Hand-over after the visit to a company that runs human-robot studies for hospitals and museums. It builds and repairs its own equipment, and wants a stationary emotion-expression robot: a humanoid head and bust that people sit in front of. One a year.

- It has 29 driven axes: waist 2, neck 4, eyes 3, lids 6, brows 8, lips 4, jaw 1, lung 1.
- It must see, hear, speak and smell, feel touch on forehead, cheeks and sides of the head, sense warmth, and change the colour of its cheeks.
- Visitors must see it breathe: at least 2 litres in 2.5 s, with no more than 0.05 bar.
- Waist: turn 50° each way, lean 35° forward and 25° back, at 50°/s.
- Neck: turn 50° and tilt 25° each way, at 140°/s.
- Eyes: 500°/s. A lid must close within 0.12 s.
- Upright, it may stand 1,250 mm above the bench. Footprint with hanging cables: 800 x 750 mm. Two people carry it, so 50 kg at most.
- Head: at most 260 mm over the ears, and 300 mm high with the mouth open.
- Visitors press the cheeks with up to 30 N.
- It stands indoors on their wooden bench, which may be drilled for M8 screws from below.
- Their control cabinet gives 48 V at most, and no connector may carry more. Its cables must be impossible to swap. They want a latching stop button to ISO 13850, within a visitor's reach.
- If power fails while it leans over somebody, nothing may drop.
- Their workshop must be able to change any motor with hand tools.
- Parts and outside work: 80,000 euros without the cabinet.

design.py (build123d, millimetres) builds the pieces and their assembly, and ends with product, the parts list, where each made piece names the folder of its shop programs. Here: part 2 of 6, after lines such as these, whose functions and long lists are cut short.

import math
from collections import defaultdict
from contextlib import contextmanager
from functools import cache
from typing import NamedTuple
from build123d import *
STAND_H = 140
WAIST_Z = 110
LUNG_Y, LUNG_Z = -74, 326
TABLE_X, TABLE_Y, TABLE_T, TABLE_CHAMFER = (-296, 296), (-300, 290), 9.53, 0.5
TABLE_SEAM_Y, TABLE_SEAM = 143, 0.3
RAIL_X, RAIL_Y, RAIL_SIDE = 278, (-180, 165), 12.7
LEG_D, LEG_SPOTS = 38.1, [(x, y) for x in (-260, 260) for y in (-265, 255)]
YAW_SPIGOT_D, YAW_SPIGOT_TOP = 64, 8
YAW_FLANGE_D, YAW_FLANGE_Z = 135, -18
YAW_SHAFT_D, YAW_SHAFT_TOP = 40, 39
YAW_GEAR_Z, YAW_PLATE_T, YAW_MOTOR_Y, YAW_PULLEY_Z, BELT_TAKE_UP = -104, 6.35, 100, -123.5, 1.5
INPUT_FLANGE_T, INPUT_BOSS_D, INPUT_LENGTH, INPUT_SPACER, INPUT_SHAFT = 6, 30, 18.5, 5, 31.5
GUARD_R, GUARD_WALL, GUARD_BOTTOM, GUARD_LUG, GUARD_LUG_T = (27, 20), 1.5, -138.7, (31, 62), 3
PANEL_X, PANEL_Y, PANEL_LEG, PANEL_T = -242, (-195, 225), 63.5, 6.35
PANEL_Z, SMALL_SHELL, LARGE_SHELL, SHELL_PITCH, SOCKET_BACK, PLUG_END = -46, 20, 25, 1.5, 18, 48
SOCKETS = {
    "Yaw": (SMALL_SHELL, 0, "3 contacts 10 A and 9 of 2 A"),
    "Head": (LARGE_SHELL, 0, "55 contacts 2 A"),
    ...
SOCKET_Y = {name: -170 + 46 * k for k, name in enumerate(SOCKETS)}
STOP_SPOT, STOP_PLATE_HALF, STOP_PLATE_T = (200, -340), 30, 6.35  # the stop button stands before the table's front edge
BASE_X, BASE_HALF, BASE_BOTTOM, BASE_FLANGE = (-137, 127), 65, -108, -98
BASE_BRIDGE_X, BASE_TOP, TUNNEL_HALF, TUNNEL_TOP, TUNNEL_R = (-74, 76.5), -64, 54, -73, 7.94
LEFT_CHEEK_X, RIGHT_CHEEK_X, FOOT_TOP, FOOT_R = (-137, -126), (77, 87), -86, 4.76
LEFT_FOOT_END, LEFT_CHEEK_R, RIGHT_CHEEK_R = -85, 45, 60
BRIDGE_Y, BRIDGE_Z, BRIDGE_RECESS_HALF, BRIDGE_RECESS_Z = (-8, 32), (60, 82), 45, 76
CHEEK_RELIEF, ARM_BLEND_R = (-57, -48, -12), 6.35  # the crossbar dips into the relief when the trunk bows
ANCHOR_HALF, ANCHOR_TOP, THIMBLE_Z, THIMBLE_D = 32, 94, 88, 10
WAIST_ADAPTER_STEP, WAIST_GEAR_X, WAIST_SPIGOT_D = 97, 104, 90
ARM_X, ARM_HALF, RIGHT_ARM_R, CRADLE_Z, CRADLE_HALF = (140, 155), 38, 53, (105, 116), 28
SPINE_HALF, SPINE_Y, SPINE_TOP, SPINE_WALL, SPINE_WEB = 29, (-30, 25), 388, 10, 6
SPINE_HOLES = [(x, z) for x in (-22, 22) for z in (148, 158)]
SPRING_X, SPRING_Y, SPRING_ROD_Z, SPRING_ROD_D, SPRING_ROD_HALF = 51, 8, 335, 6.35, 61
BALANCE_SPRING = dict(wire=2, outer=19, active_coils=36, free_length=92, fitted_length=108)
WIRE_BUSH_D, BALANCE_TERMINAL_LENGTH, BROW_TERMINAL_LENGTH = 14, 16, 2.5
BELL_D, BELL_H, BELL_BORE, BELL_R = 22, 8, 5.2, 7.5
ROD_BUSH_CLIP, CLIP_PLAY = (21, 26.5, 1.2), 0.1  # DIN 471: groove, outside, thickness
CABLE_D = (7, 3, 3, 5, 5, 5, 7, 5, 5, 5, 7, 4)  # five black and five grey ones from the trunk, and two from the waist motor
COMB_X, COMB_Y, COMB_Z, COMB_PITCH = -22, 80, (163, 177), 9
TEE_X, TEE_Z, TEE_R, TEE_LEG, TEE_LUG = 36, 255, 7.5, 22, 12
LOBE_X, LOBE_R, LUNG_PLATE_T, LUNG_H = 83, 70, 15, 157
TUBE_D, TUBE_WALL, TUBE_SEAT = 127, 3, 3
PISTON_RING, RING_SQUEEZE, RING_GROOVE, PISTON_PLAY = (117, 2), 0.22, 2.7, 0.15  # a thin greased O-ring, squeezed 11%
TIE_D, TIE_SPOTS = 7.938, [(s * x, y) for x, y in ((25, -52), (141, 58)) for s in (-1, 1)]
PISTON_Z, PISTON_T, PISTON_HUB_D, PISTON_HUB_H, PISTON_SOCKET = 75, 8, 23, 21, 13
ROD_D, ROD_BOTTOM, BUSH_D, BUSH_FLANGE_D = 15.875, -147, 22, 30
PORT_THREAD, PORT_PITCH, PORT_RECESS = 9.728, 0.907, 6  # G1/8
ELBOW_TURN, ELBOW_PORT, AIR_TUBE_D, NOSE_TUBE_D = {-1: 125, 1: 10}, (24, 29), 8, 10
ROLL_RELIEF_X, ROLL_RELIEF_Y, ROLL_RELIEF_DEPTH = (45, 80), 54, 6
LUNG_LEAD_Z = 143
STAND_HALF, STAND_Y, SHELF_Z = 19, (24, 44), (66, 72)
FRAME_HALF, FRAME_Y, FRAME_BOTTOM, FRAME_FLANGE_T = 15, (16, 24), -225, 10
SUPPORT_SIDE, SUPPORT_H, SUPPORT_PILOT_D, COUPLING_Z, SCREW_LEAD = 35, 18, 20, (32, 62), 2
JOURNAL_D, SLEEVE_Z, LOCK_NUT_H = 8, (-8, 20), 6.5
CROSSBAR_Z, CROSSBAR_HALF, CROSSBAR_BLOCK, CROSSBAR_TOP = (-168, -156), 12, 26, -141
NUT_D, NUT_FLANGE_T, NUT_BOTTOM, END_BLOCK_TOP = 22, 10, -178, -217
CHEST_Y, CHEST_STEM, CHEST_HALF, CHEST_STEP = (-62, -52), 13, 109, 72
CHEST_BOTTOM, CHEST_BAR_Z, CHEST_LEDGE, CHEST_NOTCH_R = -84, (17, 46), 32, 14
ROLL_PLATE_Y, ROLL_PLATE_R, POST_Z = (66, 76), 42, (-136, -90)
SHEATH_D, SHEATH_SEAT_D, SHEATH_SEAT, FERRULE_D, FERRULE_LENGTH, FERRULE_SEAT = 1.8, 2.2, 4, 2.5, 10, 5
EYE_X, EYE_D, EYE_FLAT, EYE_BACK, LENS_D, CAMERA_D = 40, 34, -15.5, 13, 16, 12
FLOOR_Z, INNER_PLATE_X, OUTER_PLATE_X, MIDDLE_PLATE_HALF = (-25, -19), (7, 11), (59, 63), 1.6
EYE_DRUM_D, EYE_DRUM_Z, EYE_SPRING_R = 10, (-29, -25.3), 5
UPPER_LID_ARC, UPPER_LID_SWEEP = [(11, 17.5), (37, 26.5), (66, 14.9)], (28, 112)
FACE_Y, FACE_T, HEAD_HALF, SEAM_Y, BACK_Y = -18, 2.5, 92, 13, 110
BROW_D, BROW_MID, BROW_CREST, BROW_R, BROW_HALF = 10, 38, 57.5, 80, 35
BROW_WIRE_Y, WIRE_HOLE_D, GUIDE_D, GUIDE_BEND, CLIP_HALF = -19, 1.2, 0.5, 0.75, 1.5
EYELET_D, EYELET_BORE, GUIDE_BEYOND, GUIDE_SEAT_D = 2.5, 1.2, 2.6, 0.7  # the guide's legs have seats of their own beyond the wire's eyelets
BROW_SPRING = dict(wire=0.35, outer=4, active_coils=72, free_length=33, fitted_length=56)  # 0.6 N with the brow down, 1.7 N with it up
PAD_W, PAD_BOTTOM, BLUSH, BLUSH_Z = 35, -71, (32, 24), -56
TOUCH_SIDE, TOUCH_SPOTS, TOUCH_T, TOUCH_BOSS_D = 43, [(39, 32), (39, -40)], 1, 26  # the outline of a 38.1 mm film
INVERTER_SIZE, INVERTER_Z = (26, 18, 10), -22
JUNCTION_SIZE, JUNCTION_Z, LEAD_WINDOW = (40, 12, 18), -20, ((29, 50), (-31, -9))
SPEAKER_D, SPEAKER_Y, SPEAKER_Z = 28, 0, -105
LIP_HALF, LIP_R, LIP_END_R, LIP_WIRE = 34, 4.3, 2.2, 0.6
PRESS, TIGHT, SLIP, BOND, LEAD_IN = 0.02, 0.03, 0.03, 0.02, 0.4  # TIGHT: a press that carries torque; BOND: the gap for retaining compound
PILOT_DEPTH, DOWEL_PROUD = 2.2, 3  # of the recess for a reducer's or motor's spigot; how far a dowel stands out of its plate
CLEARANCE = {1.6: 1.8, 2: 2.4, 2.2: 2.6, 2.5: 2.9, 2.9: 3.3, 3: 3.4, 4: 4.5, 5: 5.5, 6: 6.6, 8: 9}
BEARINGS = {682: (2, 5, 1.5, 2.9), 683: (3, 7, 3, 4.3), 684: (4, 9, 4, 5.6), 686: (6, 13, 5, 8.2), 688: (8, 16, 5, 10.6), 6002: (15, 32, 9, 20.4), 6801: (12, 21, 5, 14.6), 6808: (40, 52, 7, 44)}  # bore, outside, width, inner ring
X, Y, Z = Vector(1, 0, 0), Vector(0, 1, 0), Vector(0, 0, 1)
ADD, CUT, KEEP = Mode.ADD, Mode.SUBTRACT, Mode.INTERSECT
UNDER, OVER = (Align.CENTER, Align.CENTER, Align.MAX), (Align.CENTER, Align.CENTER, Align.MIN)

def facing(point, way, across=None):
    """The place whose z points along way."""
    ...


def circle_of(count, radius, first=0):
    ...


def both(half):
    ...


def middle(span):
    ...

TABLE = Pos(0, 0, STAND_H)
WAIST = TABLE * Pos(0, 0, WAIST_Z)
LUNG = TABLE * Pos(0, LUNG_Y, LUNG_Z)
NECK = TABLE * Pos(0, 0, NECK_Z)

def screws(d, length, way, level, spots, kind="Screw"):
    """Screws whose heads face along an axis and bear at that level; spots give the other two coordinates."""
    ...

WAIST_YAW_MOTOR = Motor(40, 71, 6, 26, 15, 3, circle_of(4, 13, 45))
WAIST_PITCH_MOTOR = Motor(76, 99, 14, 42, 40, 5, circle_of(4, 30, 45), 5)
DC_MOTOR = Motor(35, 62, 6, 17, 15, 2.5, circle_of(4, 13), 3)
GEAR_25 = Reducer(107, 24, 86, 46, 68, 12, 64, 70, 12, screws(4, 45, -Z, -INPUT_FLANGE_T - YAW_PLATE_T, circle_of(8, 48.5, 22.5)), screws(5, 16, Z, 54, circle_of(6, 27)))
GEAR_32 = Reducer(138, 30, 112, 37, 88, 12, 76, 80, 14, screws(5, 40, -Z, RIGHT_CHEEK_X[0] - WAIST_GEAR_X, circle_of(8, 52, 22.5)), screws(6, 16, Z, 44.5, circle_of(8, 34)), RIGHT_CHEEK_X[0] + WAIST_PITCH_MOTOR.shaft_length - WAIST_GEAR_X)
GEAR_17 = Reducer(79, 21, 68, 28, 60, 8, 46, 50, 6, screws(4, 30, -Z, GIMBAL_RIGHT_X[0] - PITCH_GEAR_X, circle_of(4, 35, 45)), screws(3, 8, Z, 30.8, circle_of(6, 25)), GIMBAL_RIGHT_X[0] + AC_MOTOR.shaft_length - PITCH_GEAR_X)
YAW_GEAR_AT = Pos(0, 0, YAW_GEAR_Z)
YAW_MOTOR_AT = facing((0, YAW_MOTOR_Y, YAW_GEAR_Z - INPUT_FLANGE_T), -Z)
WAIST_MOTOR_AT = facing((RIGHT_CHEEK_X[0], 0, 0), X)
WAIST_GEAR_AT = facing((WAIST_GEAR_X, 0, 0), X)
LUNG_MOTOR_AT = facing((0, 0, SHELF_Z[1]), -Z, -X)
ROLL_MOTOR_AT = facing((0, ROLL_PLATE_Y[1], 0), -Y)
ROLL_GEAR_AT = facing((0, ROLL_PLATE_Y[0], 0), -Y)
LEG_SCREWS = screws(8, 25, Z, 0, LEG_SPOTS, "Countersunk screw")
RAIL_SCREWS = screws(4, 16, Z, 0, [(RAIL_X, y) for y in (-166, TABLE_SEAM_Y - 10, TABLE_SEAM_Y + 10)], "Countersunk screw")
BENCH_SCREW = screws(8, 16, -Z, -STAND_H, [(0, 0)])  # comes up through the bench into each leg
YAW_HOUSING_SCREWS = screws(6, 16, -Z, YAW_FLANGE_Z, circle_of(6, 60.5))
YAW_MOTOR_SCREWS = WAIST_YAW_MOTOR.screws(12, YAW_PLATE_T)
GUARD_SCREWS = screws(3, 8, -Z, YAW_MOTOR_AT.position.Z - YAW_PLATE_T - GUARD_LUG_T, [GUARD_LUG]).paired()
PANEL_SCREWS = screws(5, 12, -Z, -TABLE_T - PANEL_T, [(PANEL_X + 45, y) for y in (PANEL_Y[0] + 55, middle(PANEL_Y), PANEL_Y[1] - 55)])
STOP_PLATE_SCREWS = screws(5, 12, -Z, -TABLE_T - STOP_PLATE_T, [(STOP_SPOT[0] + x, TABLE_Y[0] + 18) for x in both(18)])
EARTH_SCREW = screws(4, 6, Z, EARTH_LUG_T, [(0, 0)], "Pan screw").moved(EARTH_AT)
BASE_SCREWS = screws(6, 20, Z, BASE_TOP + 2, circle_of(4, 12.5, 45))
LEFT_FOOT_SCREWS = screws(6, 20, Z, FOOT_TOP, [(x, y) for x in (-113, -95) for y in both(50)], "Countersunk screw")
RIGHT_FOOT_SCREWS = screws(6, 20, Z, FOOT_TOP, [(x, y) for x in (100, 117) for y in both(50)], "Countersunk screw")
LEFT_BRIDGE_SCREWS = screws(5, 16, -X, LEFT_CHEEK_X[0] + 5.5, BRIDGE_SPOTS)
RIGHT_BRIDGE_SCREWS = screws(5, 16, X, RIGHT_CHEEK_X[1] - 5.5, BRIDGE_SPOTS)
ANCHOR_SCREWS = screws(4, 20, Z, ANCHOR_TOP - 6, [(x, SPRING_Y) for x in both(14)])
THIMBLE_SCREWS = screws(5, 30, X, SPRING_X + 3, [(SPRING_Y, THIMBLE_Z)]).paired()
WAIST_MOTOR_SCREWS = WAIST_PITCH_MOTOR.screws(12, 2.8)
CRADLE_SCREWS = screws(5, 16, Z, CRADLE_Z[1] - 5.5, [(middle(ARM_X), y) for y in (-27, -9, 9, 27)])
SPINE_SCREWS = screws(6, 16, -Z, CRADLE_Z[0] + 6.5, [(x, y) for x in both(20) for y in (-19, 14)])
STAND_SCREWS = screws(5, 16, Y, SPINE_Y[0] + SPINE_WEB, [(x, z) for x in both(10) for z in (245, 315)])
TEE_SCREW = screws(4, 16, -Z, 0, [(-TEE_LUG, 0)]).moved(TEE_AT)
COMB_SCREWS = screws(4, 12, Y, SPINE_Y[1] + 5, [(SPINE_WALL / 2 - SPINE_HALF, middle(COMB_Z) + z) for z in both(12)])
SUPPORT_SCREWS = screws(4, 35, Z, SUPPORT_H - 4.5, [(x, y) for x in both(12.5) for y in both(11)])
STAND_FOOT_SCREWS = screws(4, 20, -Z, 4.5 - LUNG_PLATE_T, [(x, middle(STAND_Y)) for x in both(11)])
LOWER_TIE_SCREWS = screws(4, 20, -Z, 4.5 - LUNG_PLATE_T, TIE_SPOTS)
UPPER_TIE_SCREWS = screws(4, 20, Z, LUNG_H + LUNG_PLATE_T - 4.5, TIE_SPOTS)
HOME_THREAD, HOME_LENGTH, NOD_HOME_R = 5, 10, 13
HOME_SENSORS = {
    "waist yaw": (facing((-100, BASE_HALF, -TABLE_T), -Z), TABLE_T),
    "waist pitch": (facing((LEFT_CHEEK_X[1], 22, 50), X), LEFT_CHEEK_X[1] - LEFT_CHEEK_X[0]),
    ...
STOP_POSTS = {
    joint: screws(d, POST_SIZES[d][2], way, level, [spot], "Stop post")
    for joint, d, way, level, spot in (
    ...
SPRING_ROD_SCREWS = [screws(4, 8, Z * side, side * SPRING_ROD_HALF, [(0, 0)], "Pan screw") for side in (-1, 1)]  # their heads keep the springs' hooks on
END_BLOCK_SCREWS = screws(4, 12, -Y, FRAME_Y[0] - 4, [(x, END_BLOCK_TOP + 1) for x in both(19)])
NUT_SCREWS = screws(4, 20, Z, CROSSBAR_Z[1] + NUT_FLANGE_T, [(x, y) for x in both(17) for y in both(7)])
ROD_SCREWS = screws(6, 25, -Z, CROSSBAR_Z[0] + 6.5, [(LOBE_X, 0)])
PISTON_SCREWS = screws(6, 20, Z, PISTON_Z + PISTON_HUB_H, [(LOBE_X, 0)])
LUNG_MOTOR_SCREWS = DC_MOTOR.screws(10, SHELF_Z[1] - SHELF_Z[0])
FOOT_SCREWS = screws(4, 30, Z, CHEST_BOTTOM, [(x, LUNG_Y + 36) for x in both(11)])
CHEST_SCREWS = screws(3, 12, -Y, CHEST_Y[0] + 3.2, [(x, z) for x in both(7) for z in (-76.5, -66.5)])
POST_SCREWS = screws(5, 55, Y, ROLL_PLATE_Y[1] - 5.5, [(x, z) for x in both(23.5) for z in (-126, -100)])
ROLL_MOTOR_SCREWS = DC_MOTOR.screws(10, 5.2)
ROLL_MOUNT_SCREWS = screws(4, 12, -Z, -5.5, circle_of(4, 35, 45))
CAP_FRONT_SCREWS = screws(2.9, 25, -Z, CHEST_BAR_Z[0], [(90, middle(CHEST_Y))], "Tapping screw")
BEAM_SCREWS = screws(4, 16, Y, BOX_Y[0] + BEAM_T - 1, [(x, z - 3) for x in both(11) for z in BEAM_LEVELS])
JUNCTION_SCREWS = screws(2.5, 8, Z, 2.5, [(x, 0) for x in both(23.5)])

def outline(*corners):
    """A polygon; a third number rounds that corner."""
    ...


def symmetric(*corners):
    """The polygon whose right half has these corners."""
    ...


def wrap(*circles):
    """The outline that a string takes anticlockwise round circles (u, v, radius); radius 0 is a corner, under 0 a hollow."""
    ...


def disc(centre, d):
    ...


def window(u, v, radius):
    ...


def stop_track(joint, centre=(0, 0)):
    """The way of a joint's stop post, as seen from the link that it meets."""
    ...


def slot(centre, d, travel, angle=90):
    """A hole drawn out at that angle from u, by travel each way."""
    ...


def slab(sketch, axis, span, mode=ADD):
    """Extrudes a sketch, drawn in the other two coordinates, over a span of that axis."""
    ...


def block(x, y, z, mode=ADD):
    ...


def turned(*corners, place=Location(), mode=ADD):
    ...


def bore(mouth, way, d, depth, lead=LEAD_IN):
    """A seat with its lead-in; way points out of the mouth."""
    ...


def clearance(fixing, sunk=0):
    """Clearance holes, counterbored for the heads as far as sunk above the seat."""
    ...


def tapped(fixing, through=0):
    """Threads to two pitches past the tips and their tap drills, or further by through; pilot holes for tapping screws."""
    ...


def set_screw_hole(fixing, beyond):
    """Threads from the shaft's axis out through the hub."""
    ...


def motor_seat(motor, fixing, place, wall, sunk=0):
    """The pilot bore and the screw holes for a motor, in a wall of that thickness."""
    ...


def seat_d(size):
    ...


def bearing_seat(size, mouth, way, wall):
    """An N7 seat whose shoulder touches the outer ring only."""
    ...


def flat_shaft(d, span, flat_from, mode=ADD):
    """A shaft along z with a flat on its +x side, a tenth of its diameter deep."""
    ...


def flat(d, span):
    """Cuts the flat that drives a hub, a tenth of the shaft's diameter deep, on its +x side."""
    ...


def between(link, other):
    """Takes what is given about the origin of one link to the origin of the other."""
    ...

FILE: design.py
def mount_is_through(gear):
    return gear.mount.length + min(p.Z for p, _ in gear.mount.seats) > gear.body or gear.mount.seats[0][1].Z > 0


def make_circular_spline(gear):
    """The unit's housing, with the outer ring of its crossed roller bearing and its lip seal."""
    r, cup, flange = gear.d / 2, gear.cup_d / 2 + 0.1, gear.length - gear.output_t
    pilot = [(cup, -2), (gear.pilot_d / 2 - SLIP / 2, -2, 0.3), (gear.pilot_d / 2 - SLIP / 2, 0)]
    race = gear.output_d / 2 + 0.05
    top = [(gear.bearing_d / 2 - SLIP / 2, gear.body), (gear.bearing_d / 2 - SLIP / 2, gear.length - 2, 0.5), (race, gear.length - 2), (race, flange - 0.1), (cup, flange - 0.1)] if gear.bearing_d else [(cup, gear.body)]
    with BuildPart() as housing:
        turned(*pilot, (r, 0, 0.5), (r, gear.body, 0.5), *top)
        for p, _ in gear.mount.seats:
            through = mount_is_through(gear)
            slab(disc((p.X, p.Y), CLEARANCE[gear.mount.d] if through else gear.mount.d), Z, (0, gear.body if through else 3 * gear.mount.d), CUT)
    return housing.part


def make_flexspline(gear):
    """The thin cup and the output flange."""
    r, cup, flange = gear.output_d / 2 - SLIP / 2, gear.cup_d / 2, gear.length - gear.output_t
    with BuildPart() as output:
        turned((cup - 1, 0.5), (cup, 0.5), (cup, flange), (r, flange), (r, gear.length, 0.3), (gear.centre_hole() / 2, gear.length), (gear.centre_hole() / 2, flange), (cup - 1, flange))
        for p, _ in gear.output.seats:
            slab(disc((p.X, p.Y), gear.output.d), Z, (flange, gear.length), CUT)
    return output.part


def make_wave_generator(gear):
    """Its D bore slips on the motor's shaft as far as a web; the one that a belt drives has a shaft of its own."""
    with BuildPart() as cam:
        slab(disc((0, 0), gear.cup_d - 2.1), Z, (1, min(0.45 * gear.length, gear.length - gear.output_t - 1)))
        if gear.tip:
            (seat, _), = gear.end_screw().seats
            slab(disc((0, 0), gear.bore + 4), Z, (1, seat.Z))
            flat_shaft(gear.bore + SLIP, (0, gear.tip), 0, CUT)
            clearance(gear.end_screw(), gear.length)
        else:
            r = gear.bore / 2
            turned((0, -INPUT_SHAFT), (r, -INPUT_SHAFT, 0.5), (r, -PILOT_DEPTH), (r + 1, -PILOT_DEPTH), (r + 1, 1), (0, 1))
            flat(gear.bore, (-INPUT_SHAFT, -INPUT_LENGTH))
    return cam.part


def make_pulley(pulley, keyed=True):
    r, w = pulley.radius(), pulley.width
    rim, hub = r + 0.7 * pulley.pitch, [(0, -pulley.hub), (2.1, -pulley.hub), (2.1, 0)] if pulley.hub else [(0, 0)]
    with BuildPart() as wheel:
        turned(*hub, *([(rim, 0), (rim, 0.6), (r, 0.6), (r, w - 0.6), (rim, w - 0.6), (rim, w)] if pulley.flanged else [(r, 0), (r, w, 0.3)]), (0, w))
        flat_shaft(pulley.bore + BOND, (-2, w + 1), -2 if keyed else w, CUT)
        if pulley.screw:
            set_screw_hole(pulley.set_screw(), r)
    return wheel.part


def make_belt(first, second, distance, width):
    """Lies round pulleys at the origin and on +x, centred on their width."""
    with BuildPart() as belt:
        span = ((first.width - width) / 2, (first.width + width) / 2)
        slab(wrap((0, 0, first.radius() + 0.5 * first.pitch), (distance, 0, second.radius() + 0.5 * first.pitch)), Z, span)
        slab(wrap((0, 0, first.radius()), (distance, 0, second.radius())), Z, span, CUT)
    return belt.part


def connector_key(angle, r, half, span, mode):
    with Locations(Rot(0, 0, angle) * Pos(r, 0, middle(span))):
        Box(2 * half, 2 * half, span[1] - span[0], mode=mode)


def make_panel_socket(name):
    """A feed-through: the robot's cable plugs into its front, and the cabinet's into its back."""
    shell, key, _ = SOCKETS[name]
    r, insert = shell / 2, shell / 2 - 1.5
    with BuildPart() as socket:
        turned((0, 9 - SOCKET_BACK), (insert, 9 - SOCKET_BACK), (insert, -SOCKET_BACK), (r, -SOCKET_BACK, 0.5), (r, 0), (r + 3.5, 0), (r + 3.5, 3), (r + 1, 3), (r + 1, 15, 1), (insert, 15), (insert, 6), (0, 6))
        for span in ((6, 14), (1 - SOCKET_BACK, 9 - SOCKET_BACK)):
            connector_key(key, insert, 1, span, ADD)
    return socket.part


def make_panel_plug(name):
    shell, key, _ = SOCKETS[name]
    r, insert = shell / 2, shell / 2 - 1.6
    with BuildPart() as plug:
        turned((0, 7), (insert, 7, 0.5), (insert, 15), (r + 1, 15), (r + 1, 5), (r + 3.5, 5, 0.5), (r + 3.5, 20, 1), (r + 1, 20), (r + 1, PLUG_END - 8), (r - 1, PLUG_END), (0, PLUG_END))
        connector_key(key, insert, 1.2, (7, 15), CUT)
    return plug.part


def make_lamp_inverter():
    with BuildPart() as inverter:
        slab(window(both(INVERTER_SIZE[0] / 2), both(INVERTER_SIZE[1] / 2), 1.5), Z, (0, INVERTER_SIZE[2]))
    return inverter.part


def make_junction_block():
    """A keyed plug in its socket: the leads enter its ends, and the harness leaves its -y side."""
    length, width, height = JUNCTION_SIZE
    with BuildPart() as junction:
        slab(window(both(length / 2 + 6.5), both(width / 2), 1), Z, (0, 2.5))
        slab(window(both(length / 2), both(width / 2), 2), Z, (0, height))
        clearance(JUNCTION_SCREWS)
    return junction.part


def make_stop_button():
    with BuildPart() as button:
        turned((0, -30), (8, -30), (8, -12), (SMALL_SHELL / 2, -12), (SMALL_SHELL / 2, 0), (14, 0), (14, 4), (8, 4), (8, 10), (19, 12), (19, 20, 3), (0, 20))
    return button.part


def make_ball_screw():
    root, top, r = 4.45, SLEEVE_Z[0], JOURNAL_D / 2
    grooves = [p for z in range(END_BLOCK_TOP + 4, top - 17, SCREW_LEAD) for p in ((5, z), (root, z + 0.7), (5, z + 1.4))]
    with BuildPart() as screw:
        turned((0, END_BLOCK_TOP - 5), (3, END_BLOCK_TOP - 5, 0.3), (3, END_BLOCK_TOP), (4, END_BLOCK_TOP), (4, END_BLOCK_TOP + 1), (5, END_BLOCK_TOP + 2), *grooves, (5, top), (r, top), (r, COUPLING_Z[0] - 2, 0.5), (3, COUPLING_Z[0] - 2), (3, middle(COUPLING_Z) - 2, 0.3), (0, middle(COUPLING_Z) - 2))
    return screw.part


def make_ball_nut():
    with BuildPart() as nut:
        with BuildSketch(Plane.XY.offset(CROSSBAR_Z[1])):
            Circle(23)
            Rectangle(46, 28, mode=KEEP)
        extrude(amount=NUT_FLANGE_T)
        slab(disc((0, 0), NUT_D - SLIP), Z, (NUT_BOTTOM, CROSSBAR_Z[1]))
        slab(disc((0, 0), 10.1), Z, (NUT_BOTTOM, 0), CUT)
        clearance(NUT_SCREWS)
    return nut.part


def make_support_block():
    with BuildPart() as housing:
        slab(window(both(SUPPORT_SIDE / 2), both(SUPPORT_SIDE / 2), 3), Z, (0, SUPPORT_H))
        slab(disc((0, 0), SUPPORT_PILOT_D - SLIP), Z, (-6, 0))
        slab(disc((0, 0), 13.1), Z, (-6, SUPPORT_H), CUT)
        clearance(SUPPORT_SCREWS, 5)
    return housing.part


def make_support_sleeve():
    """The inner rings of the angular contact pair with their collars, clamped between the screw's shoulder and the lock nut."""
    (low, high), r = SLEEVE_Z, (JOURNAL_D + PRESS) / 2
    with BuildPart() as sleeve:
        turned((r, low), (8, low), (8, -6.1), (6.5, -6.1), (6.5, SUPPORT_H + 0.1), (7.5, SUPPORT_H + 0.1), (7.5, high), (r, high))
    return sleeve.part


def make_lock_nut():
    with BuildPart() as nut:
        turned((JOURNAL_D / 2, 0), (7.5, 0), (7.5, LOCK_NUT_H, 0.5), (JOURNAL_D / 2, LOCK_NUT_H))
        block(both(8), both(6.5), (0, LOCK_NUT_H), KEEP)
    return nut.part


def make_coupling():
    with BuildPart() as coupling:
        turned((0, COUPLING_Z[0]), (10, COUPLING_Z[0], 0.5), (10, COUPLING_Z[1], 0.5), (0, COUPLING_Z[1]))
        slab(disc((0, 0), 6 - PRESS), Z, COUPLING_Z, CUT)
        for k in range(4):
            block(both(11), (-11, 4) if k % 2 else (-4, 11), (COUPLING_Z[0] + 9 + 3.6 * k, COUPLING_Z[0] + 10.2 + 3.6 * k), CUT)
    return coupling.part


def make_elbow_nipple():
    with BuildPart() as nipple:
        slab(outline(*circle_of(6, 9.8)), Z, (0, 8))
        slab(disc((0, 0), PORT_THREAD), Z, (-7, 0))
        slab(disc((0, 0), 6), Z, (-7, 8), CUT)
        slab(disc((0, 0), 11), Z, (2, 8), CUT)
    return nipple.part


def push_in_socket(length, place):
    turned((0, 0), (TEE_R, 0), (TEE_R, length - 4), (6, length - 4), (6, length - 2), (TEE_R, length - 2), (TEE_R, length), (0, length), place=place)


def make_elbow_body():
    """Its push-in socket points along +x."""
    reach, height = ELBOW_PORT
    with BuildPart() as elbow:
        turned((0, 2), (5.5 + PRESS, 2), (5.5 + PRESS, 8), (9, 8), (9, 20), (8, 21), (8, 38, 3), (0, 38))
        push_in_socket(reach, facing((0, 0, height), X))
        slab(disc((0, 0), 6), Z, (2, height + 3), CUT)
        slab(disc((0, height), AIR_TUBE_D), X, (0, reach), CUT)
    return elbow.part


def make_air_tee():
    with BuildPart() as tee:
        block(both(TEE_R + 0.5), both(TEE_R + 0.5), (-TEE_R - 0.5, TEE_R))
        slab(wrap((0, 0, 6), (-TEE_LUG, 0, 5)), Z, (0, TEE_R))
        for way in (X, Y, -Y):
            push_in_socket(TEE_LEG, facing((0, 0, -0.2), way))
        slab(disc((0, -0.2), AIR_TUBE_D), X, (0, TEE_LEG), CUT)
        slab(disc((0, -0.2), AIR_TUBE_D + 0.02), Y, both(TEE_LEG), CUT)
        slab(disc((0, -0.2), NOSE_TUBE_D), Y, (6, TEE_LEG), CUT)
        slab(disc((-TEE_LUG, 0), CLEARANCE[TEE_SCREW.d]), Z, (0, TEE_R), CUT)
    return tee.part


def make_camera():
    """A colour CCD pencil camera; its lens looks along +z from the eye's centre."""
    front = math.sqrt(EYE_D**2 - LENS_D**2) / 2
    with BuildPart() as camera:
        turned((0, -21), (CAMERA_D / 2, -21, 1), (CAMERA_D / 2, front - 5), (LENS_D / 2 - 0.05, front - 5), (LENS_D / 2 - 0.05, front + 0.5, 0.4), (5.5, front + 0.5), (4.5, front - 1), (2.5, front - 0.3), (0, front))
    return camera.part


def make_eye_spring():
    """A torsion spring with one leg up into the eyeball and one down into the cradle."""
    low, high = FLOOR_Z[1] + 0.2, EYE_FLAT - 0.2
    with BuildPart() as spring:
        turned((EYE_SPRING_R - 0.25, low), (EYE_SPRING_R + 0.25, low), (EYE_SPRING_R + 0.25, high), (EYE_SPRING_R - 0.25, high))
        slab(disc((0, EYE_SPRING_R), 0.45), Z, (low - 3, low + 1))
        slab(disc((0, -EYE_SPRING_R), 0.45), Z, (high - 1, high + 3))
    return spring.part


def make_wire_terminal(d, length):
    """Swaged on the wire's end; the spring hooks round its bar."""
    with BuildPart() as terminal:
        slab(disc((0, -d / 10), d / 5), X, both(d / 2))
        slab(disc((0, 0), d / 4), Z, (-length, -d / 10))
    return terminal.part


def brow_height(x):
    return BROW_CREST - BROW_R + math.sqrt(BROW_R**2 - (abs(x) - BROW_MID) ** 2)


def make_brow():
    """Sponge cord, bowed by its wires; origin below and behind its crest."""
    y = BROW_WIRE_Y - 0.7 - BROW_D / 2
    with BuildPart() as brow:
        with BuildLine() as path:
            ThreePointArc([(x, y, brow_height(BROW_MID + x)) for x in (-BROW_HALF + 1, 0, BROW_HALF - 1)])
        with BuildSketch(Plane(path.line @ 0, z_dir=path.line % 0)):
            Circle(BROW_D / 2)
        sweep()
    return brow.part


def make_brow_clip():
    """A saddle that runs behind the guide; the pull wire is crimped to it, and its spikes stick in the sponge."""
    play = GUIDE_D / 2 + 0.1
    with BuildPart() as clip:
        block(both(3), (-0.7, FACE_Y - BROW_WIRE_Y - 0.1), both(CLIP_HALF))
        block(both(play), (-1, play), both(CLIP_HALF), CUT)
        for x in both(2):
            slab(disc((x, 0), 0.8), Y, (-4, 0))
    return clip.part


def make_lip_ferrule():
    with BuildPart() as ferrule:
        turned((0, 0), (LIP_END_R, 0), (LIP_END_R, 1.5), (1, 3), (0, 3))
    return ferrule.part


def make_sheath_ferrule():
    """Crimped on the end of a sheath."""
    r = FERRULE_D / 2
    with BuildPart() as ferrule:
        turned((0.5, 0), (r, 0, 0.2), (r, FERRULE_LENGTH), (SHEATH_D / 2, FERRULE_LENGTH), (SHEATH_D / 2, 0.5), (0.5, 0.5))
    return ferrule.part


def make_wire_eyelet():
    with BuildPart() as eyelet:
        turned((EYELET_BORE / 2, 0), (EYELET_D / 2, 0), (EYELET_D / 2, FACE_T), (EYELET_BORE / 2, FACE_T))
        fillet(eyelet.edges().filter_by(GeomType.CIRCLE).group_by(SortBy.RADIUS)[0], 0.6)
    return eyelet.part


def make_lip_tie():
    """Round the lip's middle and through the plate behind it."""
    back = LIP_R + FACE_T
    with BuildPart() as tie:
        for grow, mode in ((0.4, ADD), (0, CUT)):
            slab(wrap((0, 0, LIP_R + grow), (back, -LIP_R, grow), (back, LIP_R, grow)), X, both(0.4), mode)
    return tie.part


def make_lash():
    """A strip of bristles on the upper lid's edge."""
    apex = UPPER_LID_ARC[1][0]
    with BuildPart() as lash:
        add(lid_shell(UPPER_LID_ARC, (UPPER_LID_SWEEP[0], UPPER_LID_SWEEP[0] + 3), grow=0.6, wall=0.6))
        block((apex - 20, apex + 20), both(40), both(40), KEEP)
        for x in range(apex - 19, apex + 20, 2):
            root = Rot(-UPPER_LID_SWEEP[0] - 1.5, 0, 0) * Pos(x, -lid_radius(UPPER_LID_ARC, x) - 0.4, 0)
            with Locations(root * Rot(55, (x - apex) * 1.2, 0)):
                Box(0.7, 0.3, 3.3, align=OVER)
    return lash.part


def make_touch_sensor():
    """Two force-sensing films, 38.1 square inside their border, one on the other."""
    with BuildPart() as film:
        block(both(TOUCH_SIDE / 2), both(TOUCH_SIDE / 2), (0, TOUCH_T))
    return film.part


def make_cheek_lamp():
    with BuildPart() as lamp:
        with BuildSketch():
            Ellipse(BLUSH[0] / 2 - 0.2, BLUSH[1] / 2 - 0.2)
        extrude(amount=1)
    return lamp.part


def make_home_sensor():
    """It stands on z = 0 and looks along -z."""
    with BuildPart() as sensor:
        turned((0, -4.5), (HOME_THREAD / 2, -4.5), (HOME_THREAD / 2, HOME_LENGTH, 0.5), (0, HOME_LENGTH))
        slab(outline(*circle_of(6, 4)), Z, (0, 4))
    return sensor.part


def make_can(d, height, rim=0):
    """A round sensor in its can, standing on z = 0."""
    with BuildPart() as can:
        turned((0, -rim), *([(d / 2 + rim, -rim), (d / 2 + rim, 0)] if rim else []), (d / 2, 0), (d / 2, height, 0.3), (0, height))
    return can.part


def make_speaker():
    with BuildPart() as speaker:
        turned((0, -9), (7, -9), (7, -4), (SPEAKER_D / 2 - 2.5, 0), (SPEAKER_D / 2, 0), (SPEAKER_D / 2, 2), (SPEAKER_D / 2 - 2, 2), (3, -1.5), (0, -1))
    return speaker.part


# Stand and waist yaw drive


def home_hole(joint):
    place, thickness = HOME_SENSORS[joint]
    bore(place.position, Axis(place).direction, HOME_THREAD, thickness, 0)


def make_table_plate():
    with BuildPart() as plate:
        slab(window(TABLE_X, TABLE_Y, 3), Z, (-TABLE_T, 0))
        slab(disc((0, 0), YAW_SPIGOT_D + 0.4), Z, (-TABLE_T, 0), CUT)
        chamfer(plate.edges().filter_by(Plane.XY), TABLE_CHAMFER)
        slab(outline((TABLE_SEAM_Y - TABLE_SEAM, 0), (TABLE_SEAM_Y, -TABLE_SEAM), (TABLE_SEAM_Y + TABLE_SEAM, 0)), X, TABLE_X, CUT)
        clearance(LEG_SCREWS)
        clearance(RAIL_SCREWS.paired())
        tapped(YAW_HOUSING_SCREWS, through=5)
        for fixing in (PANEL_SCREWS, STOP_PLATE_SCREWS, STOP_POSTS["waist yaw"]):
            tapped(fixing, through=5)
        home_hole("waist yaw")
    return plate.part


def make_table_rail():
    """Stiffens the table's side edge."""
    with BuildPart() as rail:
        block((RAIL_X - RAIL_SIDE / 2, RAIL_X + RAIL_SIDE / 2), RAIL_Y, (-TABLE_T - RAIL_SIDE, -TABLE_T))
        tapped(RAIL_SCREWS, through=8)
    return rail.part


def make_leg():
    with BuildPart() as leg:
        slab(disc((0, 0), LEG_D), Z, (-STAND_H, -TABLE_T))
        tapped(screws(LEG_SCREWS.d, LEG_SCREWS.length, Z, 0, [(0, 0)]))
        tapped(BENCH_SCREW)
    return leg.part


def make_socket_panel():
    top = -TABLE_T
    with BuildPart() as panel:
        block((PANEL_X, PANEL_X + PANEL_LEG), PANEL_Y, (top - PANEL_T, top))
        block((PANEL_X, PANEL_X + PANEL_T), PANEL_Y, (top - PANEL_LEG, top))
        for name, (shell, *_) in SOCKETS.items():
            bore((PANEL_X, SOCKET_Y[name], PANEL_Z), -X, shell, PANEL_T, 0)
        clearance(PANEL_SCREWS)
        tapped(EARTH_SCREW, through=3)
    return panel.part


def make_stop_plate():
    """The yellow ground of the stop button"""
    (x, y), half = STOP_SPOT, STOP_PLATE_HALF
    with BuildPart() as plate:
        slab(window((x - half, x + half), (y - half, TABLE_Y[0] + half), 8), Z, (-TABLE_T - STOP_PLATE_T, -TABLE_T))
        bore((x, y, -TABLE_T), Z, SMALL_SHELL, STOP_PLATE_T, 0)
        clearance(STOP_PLATE_SCREWS)
    return plate.part


def make_yaw_housing():
    seat, width = seat_d(6808), BEARINGS[6808][2]
    foot, room = YAW_GEAR_Z + GEAR_25.body, GEAR_25.bearing_d / 2
    with BuildPart() as housing:
        turned((room, foot, 0.5), (GEAR_25.d / 2, foot, 0.5), (GEAR_25.d / 2, YAW_FLANGE_Z), (YAW_FLANGE_D / 2, YAW_FLANGE_Z, 0.5), (YAW_FLANGE_D / 2, -TABLE_T, 0.5), (YAW_SPIGOT_D / 2, -TABLE_T), (YAW_SPIGOT_D / 2, YAW_SPIGOT_TOP, 1), (seat / 2, YAW_SPIGOT_TOP, 0.5), (seat / 2, YAW_SPIGOT_TOP - width), (24, YAW_SPIGOT_TOP - width), (24, YAW_FLANGE_Z - 2), (room, YAW_FLANGE_Z - 2))
        clearance(YAW_HOUSING_SCREWS)
        tapped(GEAR_25.mount.moved(YAW_GEAR_AT))
    return housing.part


def make_yaw_shaft():
    foot, shoulder, r = YAW_GEAR_Z + GEAR_25.length, YAW_SPIGOT_TOP - BEARINGS[6808][2], YAW_SHAFT_D / 2
    pilot = (GEAR_25.centre_hole() - SLIP) / 2
    with BuildPart() as shaft:
        turned((0, foot - 3), (pilot, foot - 3, 0.5), (pilot, foot), (33, foot, 0.5), (33, foot + 8, 0.5), (r + 1.5, foot + 8), (r + 1.5, shoulder), (r, shoulder), (r, YAW_SHAFT_TOP, 0.5), (0, YAW_SHAFT_TOP))
        clearance(GEAR_25.output.moved(YAW_GEAR_AT))
        tapped(BASE_SCREWS.moved(between(WAIST, TABLE)))
    return shaft.part


def input_bearing_levels():
    """Where the two bearings of the yaw reducer's input shaft stand, the lower one first."""
    width = BEARINGS[6801][2]
    return -PILOT_DEPTH - 2 * width - INPUT_SPACER, -PILOT_DEPTH - width


def make_input_housing():
    """Shuts the yaw reducer, and takes the belt's pull and the wave generator's thrust; origin on the input face"""
    seat, shoulder, pilot, r, boss = (BEARINGS[6801][1] + BOND) / 2, input_bearing_levels()[0], GEAR_25.pilot_d / 2, GEAR_25.d / 2, INPUT_BOSS_D / 2
    with BuildPart() as housing:
        turned((seat, -PILOT_DEPTH, 0.3), (pilot, -PILOT_DEPTH), (pilot, 0, 0.4), (r, 0, 0.5), (r, -INPUT_FLANGE_T, 0.5), (boss, -INPUT_FLANGE_T), (boss, -INPUT_LENGTH, 0.5), (seat - 1.5, -INPUT_LENGTH), (seat - 1.5, shoulder), (seat, shoulder))
        clearance(GEAR_25.mount)
    return housing.part


def make_input_spacer():
    return spacer(18.5, BEARINGS[6801][1] - 0.1, INPUT_SPACER)


def make_yaw_motor_plate():
    """The motor slides in slots to tension the belt."""
    top = YAW_MOTOR_AT.position.Z
    with BuildPart() as plate:
        span = (top - YAW_PLATE_T, top)
        slab(wrap((0, 0, GEAR_25.d / 2 + 3), (0, YAW_MOTOR_Y, 24)), Z, span)
        slab(disc((0, 0), INPUT_BOSS_D + 0.2), Z, span, CUT)
        slab(slot((0, YAW_MOTOR_Y), WAIST_YAW_MOTOR.pilot_d + 0.1, BELT_TAKE_UP), Z, span, CUT)
        for x, y in WAIST_YAW_MOTOR.holes:
            slab(slot((x, YAW_MOTOR_Y + y), CLEARANCE[YAW_MOTOR_SCREWS.d], BELT_TAKE_UP), Z, span, CUT)
        clearance(GEAR_25.mount.moved(YAW_GEAR_AT))
        tapped(GUARD_SCREWS, through=3)
    return plate.part


def make_belt_guard():
    """Keeps fingers out of the yaw belt"""
    top, (x, y) = YAW_MOTOR_AT.position.Z - YAW_PLATE_T, GUARD_LUG
    with BuildPart() as guard:
        slab(wrap((-x, y, 4.5), (x, y, 4.5)), Z, (top - GUARD_LUG_T, top))
        for wall, floor, mode in ((GUARD_WALL, GUARD_BOTTOM, ADD), (0, GUARD_BOTTOM + GUARD_WALL, CUT)):
            slab(wrap((0, 0, GUARD_R[0] + wall), (0, YAW_MOTOR_Y, GUARD_R[1] + wall)), Z, (floor, top), mode)
        clearance(GUARD_SCREWS)
    return guard.part


# Waist


def make_waist_base():
    with BuildPart() as base:
        block(BASE_X, both(BASE_HALF), (BASE_BOTTOM, BASE_FLANGE))
        block(BASE_BRIDGE_X, both(BASE_HALF), (BASE_BOTTOM, BASE_TOP))
        slab(symmetric((TUNNEL_HALF, BASE_BOTTOM), (TUNNEL_HALF, TUNNEL_TOP, TUNNEL_R)), Y, both(BASE_HALF), CUT)
        bore((0, 0, TUNNEL_TOP), -Z, YAW_SHAFT_D + SLIP, YAW_SHAFT_TOP - WAIST_Z - TUNNEL_TOP)
        clearance(BASE_SCREWS)
        tapped(LEFT_FOOT_SCREWS, through=3)
        tapped(RIGHT_FOOT_SCREWS, through=3)
    return base.part


def make_clamp_ring():
    with BuildPart() as ring:
        turned((0, BASE_TOP), (27, BASE_TOP, 0.5), (27, BASE_TOP + 6, 1), (0, BASE_TOP + 6))
        clearance(BASE_SCREWS, 5)
    return ring.part


def cheek_outline(radius, *relief):
    top = BRIDGE_Z[1] - 6
    return wrap((-BASE_HALF, BASE_FLANGE, 0), (BASE_HALF, BASE_FLANGE, 0), (BASE_HALF, FOOT_TOP + FOOT_R, 0), (0, 0, radius), (BRIDGE_Y[1] - 4, top, 6), (BRIDGE_Y[0] + 4, top, 6), (0, 0, radius), *relief, (-BASE_HALF, FOOT_TOP + FOOT_R, 0))


def cheek_foot(wall, end):
    slab(outline((wall[0], BASE_FLANGE), (end, BASE_FLANGE), (end, FOOT_TOP), (wall[1], FOOT_TOP, FOOT_R - 0.001), (wall[1], FOOT_TOP + FOOT_R), (wall[0], FOOT_TOP + FOOT_R)), Y, both(BASE_HALF))


def make_left_cheek():
    with BuildPart() as cheek:
        slab(cheek_outline(LEFT_CHEEK_R + 4), X, LEFT_CHEEK_X)
        cheek_foot(LEFT_CHEEK_X, LEFT_FOOT_END)
        bearing_seat(6002, (LEFT_CHEEK_X[0], 0, 0), -X, 11)
        slab(window(both(22), (-72, -48), 8), X, LEFT_CHEEK_X, CUT)  # the motor's cables leave here
        clearance(LEFT_FOOT_SCREWS)
        clearance(LEFT_BRIDGE_SCREWS, 6)
        tapped(STOP_POSTS["waist pitch"], through=5)
        home_hole("waist pitch")
    return cheek.part

def make_right_cheek():
    with BuildPart() as cheek:
        slab(cheek_outline(RIGHT_CHEEK_R, CHEEK_RELIEF), X, RIGHT_CHEEK_X)
        cheek_foot(RIGHT_CHEEK_X, BASE_X[1])
        bore((RIGHT_CHEEK_X[1], 0, 0), X, WAIST_SPIGOT_D, 2)
        motor_seat(WAIST_PITCH_MOTOR, WAIST_MOTOR_SCREWS, WAIST_MOTOR_AT, 10, 8)
        clearance(GEAR_32.mount.moved(WAIST_GEAR_AT))
        clearance(RIGHT_FOOT_SCREWS)
        clearance(RIGHT_BRIDGE_SCREWS, 6)
    return cheek.part


def make_waist_bridge():
    with BuildPart() as bridge:
        block((LEFT_CHEEK_X[1], RIGHT_CHEEK_X[0]), BRIDGE_Y, BRIDGE_Z)
        block(both(BRIDGE_RECESS_HALF), BRIDGE_Y, (BRIDGE_RECESS_Z, BRIDGE_Z[1]), CUT)
        for fixing in (LEFT_BRIDGE_SCREWS, RIGHT_BRIDGE_SCREWS):
            tapped(fixing)
        tapped(ANCHOR_SCREWS, through=10)
    return bridge.part


def make_wire_anchor():
    with BuildPart() as anchor:
        block(both(ANCHOR_HALF), (SPRING_Y - 7, SPRING_Y + 7), (BRIDGE_RECESS_Z, ANCHOR_TOP))
        clearance(ANCHOR_SCREWS, 7)
        tapped(THIMBLE_SCREWS)
    return anchor.part


def make_rope_thimble():
    """The swaged loop of a balance rope swivels in its groove, straight under the bush; origin on the anchor's end."""
    r, hole, groove, end = THIMBLE_D / 2, CLEARANCE[THIMBLE_SCREWS.d] / 2, SPRING_X - ANCHOR_HALF, THIMBLE_SCREWS.seats[1][0].X - ANCHOR_HALF
    with BuildPart() as thimble:
        turned((hole, 0), (r, 0, 0.3), (r, groove - 0.8), (r - 1, groove - 0.8), (r - 1, groove + 0.8), (r, groove + 0.8), (r, end, 0.3), (hole, end))
    return thimble.part


def make_waist_adapter():
    """The ring between the right cheek and the reducer; origin on the reducer's input face."""
    back, step, spigot = RIGHT_CHEEK_X[1] - WAIST_GEAR_X, WAIST_ADAPTER_STEP - WAIST_GEAR_X, (WAIST_SPIGOT_D - SLIP) / 2
    with BuildPart() as ring:
        turned((GEAR_32.pilot_d / 2, back - 1.8, 0.5), (spigot, back - 1.8, 0.4), (spigot, back), (RIGHT_CHEEK_R, back, 0.5), (RIGHT_CHEEK_R, step), (GEAR_32.d / 2, step, 0.5), (GEAR_32.d / 2, 0, 0.5), (GEAR_32.pilot_d / 2, 0, 0.5))
        clearance(GEAR_32.mount)
    return ring.part


def make_waist_pivot():
    inside, _, width, _ = BEARINGS[6002]
    collar, back = (-x - LEFT_CHEEK_X[0] for x in ARM_X)
    with BuildPart() as pivot:
        turned((0, back), (9.5 + PRESS, back, 0.5), (9.5 + PRESS, collar), (10.5, collar), (10.5, 0, 0.3), (inside / 2, 0), (inside / 2, width, 0.5), (0, width))
    return pivot.part


def arm_plate(radius):
    """The right-hand arm, with the lip that blends it into the cradle plate."""
    face, top = ARM_X[0], CRADLE_Z[0]
    lip, low = face - ARM_BLEND_R - 0.5, top - 1 - ARM_BLEND_R
    slab(wrap((0, 0, radius), (ARM_HALF, low, 0), (ARM_HALF, top, 0), (-ARM_HALF, top, 0), (-ARM_HALF, low, 0)), X, ARM_X)
    slab(outline((ARM_X[1], top), (lip, top), (lip, top - 1), (face, top - 1, ARM_BLEND_R - 0.001), (face, low), (ARM_X[1], low)), Y, both(ARM_HALF))


def make_left_arm():
    with BuildPart() as arm:
        arm_plate(LEFT_CHEEK_R)
        mirror(about=Plane.YZ, mode=Mode.REPLACE)
        slab(stop_track("waist pitch"), X, (-ARM_X[0] - 9, -ARM_X[0]), CUT)
        bore((-ARM_X[0], 0, 0), X, 19, ARM_X[1] - ARM_X[0])
        tapped(CRADLE_SCREWS.on(-1))
    return arm.part


def make_right_arm():
    with BuildPart() as arm:
        arm_plate(RIGHT_ARM_R)
        bore((ARM_X[0], 0, 0), -X, GEAR_32.output_d, 1, 0.3)
        clearance(GEAR_32.output.moved(WAIST_GEAR_AT), 7)
        tapped(CRADLE_SCREWS)
    return arm.part


def make_cradle_plate():
    with BuildPart() as plate:
        slab(symmetric((ARM_X[0] - 20, -CRADLE_HALF - 3, 12), (ARM_X[0] - 4, -ARM_HALF, 6), (ARM_X[1], -ARM_HALF), (ARM_X[1], ARM_HALF), (ARM_X[0] - 4, ARM_HALF, 6), (ARM_X[0] - 20, CRADLE_HALF - 3, 12)), Z, CRADLE_Z)
        clearance(CRADLE_SCREWS.paired(), 6)
        clearance(SPINE_SCREWS, 7)
        for x in both(SPRING_X):
            bore((x, SPRING_Y, CRADLE_Z[0]), -Z, WIRE_BUSH_D, CRADLE_Z[1] - CRADLE_Z[0])
    return plate.part


def clip_groove(clip, r, plate):
    """Corners of the groove for a clip that lies under a plate of that thickness."""
    groove, _, thickness = clip
    top, bottom = -plate - CLIP_PLAY / 2, -plate - CLIP_PLAY - thickness
    return [(r, bottom), (groove / 2, bottom), (groove / 2, top), (r, top)]


def make_wire_bush():
    """The rope bends over its bell mouth, and pulls its shoulder up against the cradle; origin on that shoulder."""
    r, top = WIRE_BUSH_D / 2 + 2 * PRESS, CRADLE_Z[1] - CRADLE_Z[0] + 2
    with BuildPart() as bush:
        turned((BELL_BORE / 2, -BELL_H), (BELL_D / 2, -BELL_H, 0.3), (BELL_D / 2, 0, 0.3), (r, 0), (r, top, 0.5), (BELL_BORE / 2, top, 0.8))
        fillet(bush.edges().filter_by(GeomType.CIRCLE).group_by(Axis.Z)[0].sort_by(SortBy.RADIUS)[0], BELL_R)
    return bush.part


def comb_x(lane):
    """The grey cables lie next to the spine, the black ones beyond them."""
    return COMB_X - COMB_PITCH * ((lane + 5) % 10)


def cable_slot(x, y, d, span):
    """A cable snaps into it from behind."""
    slab(disc((x, y), d), Z, span, CUT)
    block((x - 0.4 * d, x + 0.4 * d), (y, y + d), span, CUT)


def make_cable_comb():
    """Takes the pull of the loops on the table off the motors' plugs"""
    foot, wall, end = SPINE_Y[1], (-SPINE_HALF, SPINE_WALL - SPINE_HALF), comb_x(4) - 6
    with BuildPart() as comb:
        block(wall, (foot, foot + 5), (middle(COMB_Z) - 17, middle(COMB_Z) + 17))
        slab(outline((wall[0], foot), (wall[1], foot), (COMB_X + 6, COMB_Y + 4, 2), (end, COMB_Y + 4, 2), (end, COMB_Y - 10, 2), (wall[0] - 8, COMB_Y - 14, 12)), Z, COMB_Z)
        for lane in range(10):
            cable_slot(comb_x(lane), COMB_Y, CABLE_D[lane], COMB_Z)
        clearance(COMB_SCREWS)
    return comb.part


def make_spine():
    inner = SPINE_HALF - SPINE_WALL
    with BuildPart() as spine:
        block(both(SPINE_HALF), SPINE_Y, (CRADLE_Z[1], SPINE_TOP))
        slab(window(both(inner), (CRADLE_Z[1] + 22, SPINE_TOP - 8), 8.5), Y, (SPINE_Y[0] + SPINE_WEB, SPINE_Y[1]), CUT)
        slab(disc((SPRING_Y, SPRING_ROD_Z), SPRING_ROD_D + 0.15), X, both(SPINE_HALF), CUT)
        slab(disc((0, LUNG_Z - WAIST_Z + LUNG_LEAD_Z), 7), Y, SPINE_Y, CUT)
        tapped(screws(3, 3, -Y, SPINE_Y[0], SPINE_HOLES))  # spare fixings for a sensor
        tapped(SPINE_SCREWS)
        tapped(TEE_SCREW)
        tapped(COMB_SCREWS)
        tapped(POST_SCREWS.moved(between(NECK, WAIST)))
        clearance(STAND_SCREWS)
    return spine.part


def make_rod(d, span, *fixings):
    """Bar stock along z, tapped for screws on its axis."""
    with BuildPart() as rod:
        slab(disc((0, 0), d), Z, span)
        for fixing in fixings:
            (p, way), *_ = fixing.seats
            tapped(screws(fixing.d, fixing.length, way, p.Z, [(0, 0)]))
    return rod.part


def make_spring_rod():
    return make_rod(SPRING_ROD_D, both(SPRING_ROD_HALF), *SPRING_ROD_SCREWS)


def make_coil(sizes):
    with BuildPart() as coil:
        r = sizes["outer"] / 2
        turned((r - sizes["wire"], 0), (r, 0), (r, sizes["fitted_length"]), (r - sizes["wire"], sizes["fitted_length"]))
    return coil.part


def make_balance_spring():
    return make_coil(BALANCE_SPRING)


def make_brow_spring():
    return make_coil(BROW_SPRING)


# Lung


def lung_plate(span, front):
    """Two lobes with a straight back and a notch for the spine."""
    notch, end = SPINE_HALF + 0.3, LOBE_X + LOBE_R - 8
    slab(wrap((-LOBE_X, 0, LOBE_R), *front, (LOBE_X, 0, LOBE_R), (end, LOBE_R - 8, 8), (-end, LOBE_R - 8, 8)), Z, span)
    slab(window(both(notch + 3), (STAND_Y[1], LOBE_R + 10), 3.5), Z, span, CUT)


def tube_groove(x, span):
    """It locates the tube by the machined bore, and leaves room for the cast outside."""
    inner, outer = TUBE_D / 2 - TUBE_WALL - 0.1, TUBE_D / 2 + 0.6
    turned((inner, span[0]), (outer, span[0]), (outer, span[1]), (inner, span[1]), place=Pos(x, 0, 0), mode=CUT)


def make_lower_lung_plate():
    span = (-LUNG_PLATE_T, 0)
    with BuildPart() as plate:
        lung_plate(span, [])
        for x in both(LOBE_X):
            tube_groove(x, (-TUBE_SEAT, 0))
            bore((x, 0, 0), Z, BUSH_D, LUNG_PLATE_T)
            for u, v in circle_of(4, 40, 45):
                bore((x + u, v, 0), Z, 5.5, LUNG_PLATE_T, 0)  # vents under the piston
        bore((0, 0, 0), Z, SUPPORT_PILOT_D, LUNG_PLATE_T)
        clearance(SUPPORT_SCREWS)
        clearance(STAND_FOOT_SCREWS, 5)
        clearance(LOWER_TIE_SCREWS, 5)
    return plate.part


def make_upper_lung_plate():
    span = (LUNG_H, LUNG_H + LUNG_PLATE_T)
    with BuildPart() as plate:
        lung_plate(span, [(-23, -55, 7), (0, -43, -15), (23, -55, 7)])
        for x in both(LOBE_X):
            tube_groove(x, (LUNG_H, LUNG_H + TUBE_SEAT))
            turned((60.9, LUNG_H), (63.5, LUNG_H), (63.5, LUNG_H + TUBE_SEAT + 1.5), (60.9, LUNG_H + TUBE_SEAT + 1.5), place=Pos(x, 0, 0), mode=CUT)  # for an O-ring 122 x 2
            bore((x, 0, LUNG_H), -Z, PISTON_HUB_D + 3, PORT_RECESS, 0)
            bore((x, 0, span[1]), Z, PORT_THREAD, LUNG_PLATE_T, 0)
        for side in (-1, 1):  # the step bar dips in here when the neck rolls
            slab(window([side * x for x in ROLL_RELIEF_X], (ROLL_RELIEF_Y, LOBE_R + 10), 7), Z, (span[1] - ROLL_RELIEF_DEPTH, span[1]), CUT)
        clearance(UPPER_TIE_SCREWS, 5)
        clearance(FOOT_SCREWS.moved(between(NECK, LUNG)))
    return plate.part


def make_cylinder():
    """Bored to size; the lead-in at its foot passes over the piston's ring."""
    r, low, high = TUBE_D / 2 - TUBE_WALL, -TUBE_SEAT, LUNG_H + TUBE_SEAT
    with BuildPart() as tube:
        turned((r, low + 1.5), (r + 0.6, low), (TUBE_D / 2, low), (TUBE_D / 2, high), (r, high))
    return tube.part


def make_tie_rod():
    return make_rod(TIE_D, (0, LUNG_H), LOWER_TIE_SCREWS, UPPER_TIE_SCREWS)


def make_piston_rod():
    return make_rod(ROD_D, (ROD_BOTTOM, PISTON_Z + PISTON_SOCKET), ROD_SCREWS, PISTON_SCREWS)


def make_piston():
    wall, hub, socket = TUBE_D / 2 - TUBE_WALL, PISTON_HUB_D / 2, (ROD_D + 0.05) / 2
    r, root, land = wall - PISTON_PLAY, wall - PISTON_RING[1] + RING_SQUEEZE, (PISTON_T - RING_GROOVE) / 2
    with BuildPart() as piston:
        turned((socket, 0, 0.5), (r, 0, 0.5), (r, land), (root, land), (root, PISTON_T - land), (r, PISTON_T - land), (r, PISTON_T, 0.5), (hub, PISTON_T), (hub, PISTON_HUB_H, 0.5), (CLEARANCE[6] / 2, PISTON_HUB_H), (CLEARANCE[6] / 2, PISTON_SOCKET), (socket, PISTON_SOCKET))
    return piston.part


def rod_bush(length):
    inside, r = (ROD_D + 0.1) / 2, BUSH_D / 2 + PRESS
    with BuildPart() as bush:
        turned((inside, -length, 0.5), (r, -length, 0.5), *clip_groove(ROD_BUSH_CLIP, r, LUNG_PLATE_T), (r, 0), (BUSH_FLANGE_D / 2, 0), (BUSH_FLANGE_D / 2, 1.5), (inside, 1.5, 0.5))
    return bush.part


def make_short_bush():
    return rod_bush(22)


def make_long_bush():
    return rod_bush(40)


def make_motor_stand():
    with BuildPart() as stand:
        block(both(STAND_HALF), STAND_Y, (0, LUNG_H))
        block(both(STAND_HALF - 1), (-19, STAND_Y[0]), SHELF_Z)
        motor_seat(DC_MOTOR, LUNG_MOTOR_SCREWS, LUNG_MOTOR_AT, SHELF_Z[1] - SHELF_Z[0])
        slab(disc((0, LUNG_LEAD_Z), 7), Y, STAND_Y, CUT)
        tapped(STAND_FOOT_SCREWS)
        tapped(FOOT_SCREWS.moved(between(NECK, LUNG)))
        tapped(STAND_SCREWS.moved(between(WAIST, LUNG)))
    return stand.part


def make_screw_frame():
    top = -LUNG_PLATE_T
    with BuildPart() as frame:
        slab(symmetric((24, FRAME_BOTTOM, 2), (24, END_BLOCK_TOP + 22, 4), (FRAME_HALF + 3, END_BLOCK_TOP + 32, 8), (FRAME_HALF + 3, top)), Y, FRAME_Y)
        block(both(FRAME_HALF + 3), (-17, FRAME_Y[1]), (top - FRAME_FLANGE_T, top))
        slab(window(both(9), (-150, -75), 5), Y, FRAME_Y, CUT)
        bore((0, 0, top), Z, 12, FRAME_FLANGE_T, 0)
        tapped(SUPPORT_SCREWS, through=4)
        tapped(END_BLOCK_SCREWS, through=2)
        home_hole("lung")
    return frame.part


def make_end_block():
    with BuildPart() as end:
        block(both(24), (FRAME_Y[0] - 4, FRAME_Y[0]), (FRAME_BOTTOM, END_BLOCK_TOP + 7))
        slab(symmetric((12, -9), (12, FRAME_Y[0] - 4, 2.5), (24, FRAME_Y[0] - 4), (24, FRAME_Y[0])), Z, (FRAME_BOTTOM, END_BLOCK_TOP))
        bearing_seat(686, (0, 0, END_BLOCK_TOP), Z, END_BLOCK_TOP - FRAME_BOTTOM)
        clearance(END_BLOCK_SCREWS)
    return end.part


def make_crossbar():
    end = LOBE_X + CROSSBAR_BLOCK / 2
    with BuildPart() as bar:
        slab(symmetric((24, -15, 5), (32, -CROSSBAR_HALF, 10), (end, -CROSSBAR_HALF), (end, CROSSBAR_HALF), (32, CROSSBAR_HALF, 10), (24, 15, 5)), Z, CROSSBAR_Z)
        for x in both(LOBE_X):
            block((x - CROSSBAR_BLOCK / 2, x + CROSSBAR_BLOCK / 2), both(CROSSBAR_HALF), (CROSSBAR_Z[0], CROSSBAR_TOP))
            bore((x, 0, CROSSBAR_TOP), Z, ROD_D + 0.05, CROSSBAR_TOP - ROD_BOTTOM)
        bore((0, 0, CROSSBAR_Z[1]), Z, NUT_D, CROSSBAR_Z[1] - CROSSBAR_Z[0])
        clearance(ROD_SCREWS.paired(), 7)
        tapped(NUT_SCREWS, through=3)
    return bar.part


# Chest and neck


def make_chest_foot():
    with BuildPart() as foot:
        block(both(18), (CHEST_Y[0] - 4, -32), (POST_Z[1], CHEST_BOTTOM))
        block(both(CHEST_STEM), (CHEST_Y[1], CHEST_Y[1] + 8), (POST_Z[1], CHEST_BOTTOM + 23))
        clearance(FOOT_SCREWS)
        tapped(CHEST_SCREWS, through=4)
    return foot.part


def make_chest_plate():
    low, high = CHEST_BAR_Z
    with BuildPart() as plate:
        slab(symmetric((CHEST_STEM, CHEST_BOTTOM), (CHEST_STEM, low, 14), (CHEST_HALF, low), (CHEST_HALF, CHEST_LEDGE), (CHEST_STEP, CHEST_LEDGE, 2.5), (CHEST_STEP, high)), Y, CHEST_Y)
        chamfer([e for e in plate.edges().filter_by(Axis.Z).group_by(Axis.Y)[0] if abs(e.center().X) > CHEST_HALF - 1], 5)
        slab(disc((0, high + 1), 2 * CHEST_NOTCH_R), Y, CHEST_Y, CUT)
        bore((0, CHEST_Y[1], 0), Y, seat_d(688), BEARINGS[688][2], 0.3)
        bore((0, CHEST_Y[1], 0), Y, 11.5, CHEST_Y[1] - CHEST_Y[0], 0)
        clearance(CHEST_SCREWS, 4)
        clearance(CAP_FRONT_SCREWS.paired())
        tapped(STOP_POSTS["neck roll"])
    return plate.part


def make_neck_post():
    with BuildPart() as post:
        block(both(SPINE_HALF), (SPINE_Y[1], ROLL_PLATE_Y[0]), POST_Z)
        slab(window(both(16), (SPINE_Y[1] + 6, ROLL_PLATE_Y[0] - 6), 7), Z, POST_Z, CUT)
        clearance(POST_SCREWS)
    return post.part


def make_roll_plate():
    with BuildPart() as plate:
        slab(wrap((0, 0, ROLL_PLATE_R), *[(x, POST_Z[0] + 4, 4) for x in both(SPINE_HALF - 1)]), Y, ROLL_PLATE_Y)
        bore(ROLL_GEAR_AT.position, -Y, GEAR_17.pilot_d, 2.2)
        motor_seat(DC_MOTOR, ROLL_MOTOR_SCREWS, ROLL_MOTOR_AT, 10, 5)
        clearance(ROLL_MOUNT_SCREWS.moved(ROLL_GEAR_AT), 5)
        clearance(POST_SCREWS, 6)
        tapped(BEAM_SCREWS, through=4)
    return plate.part
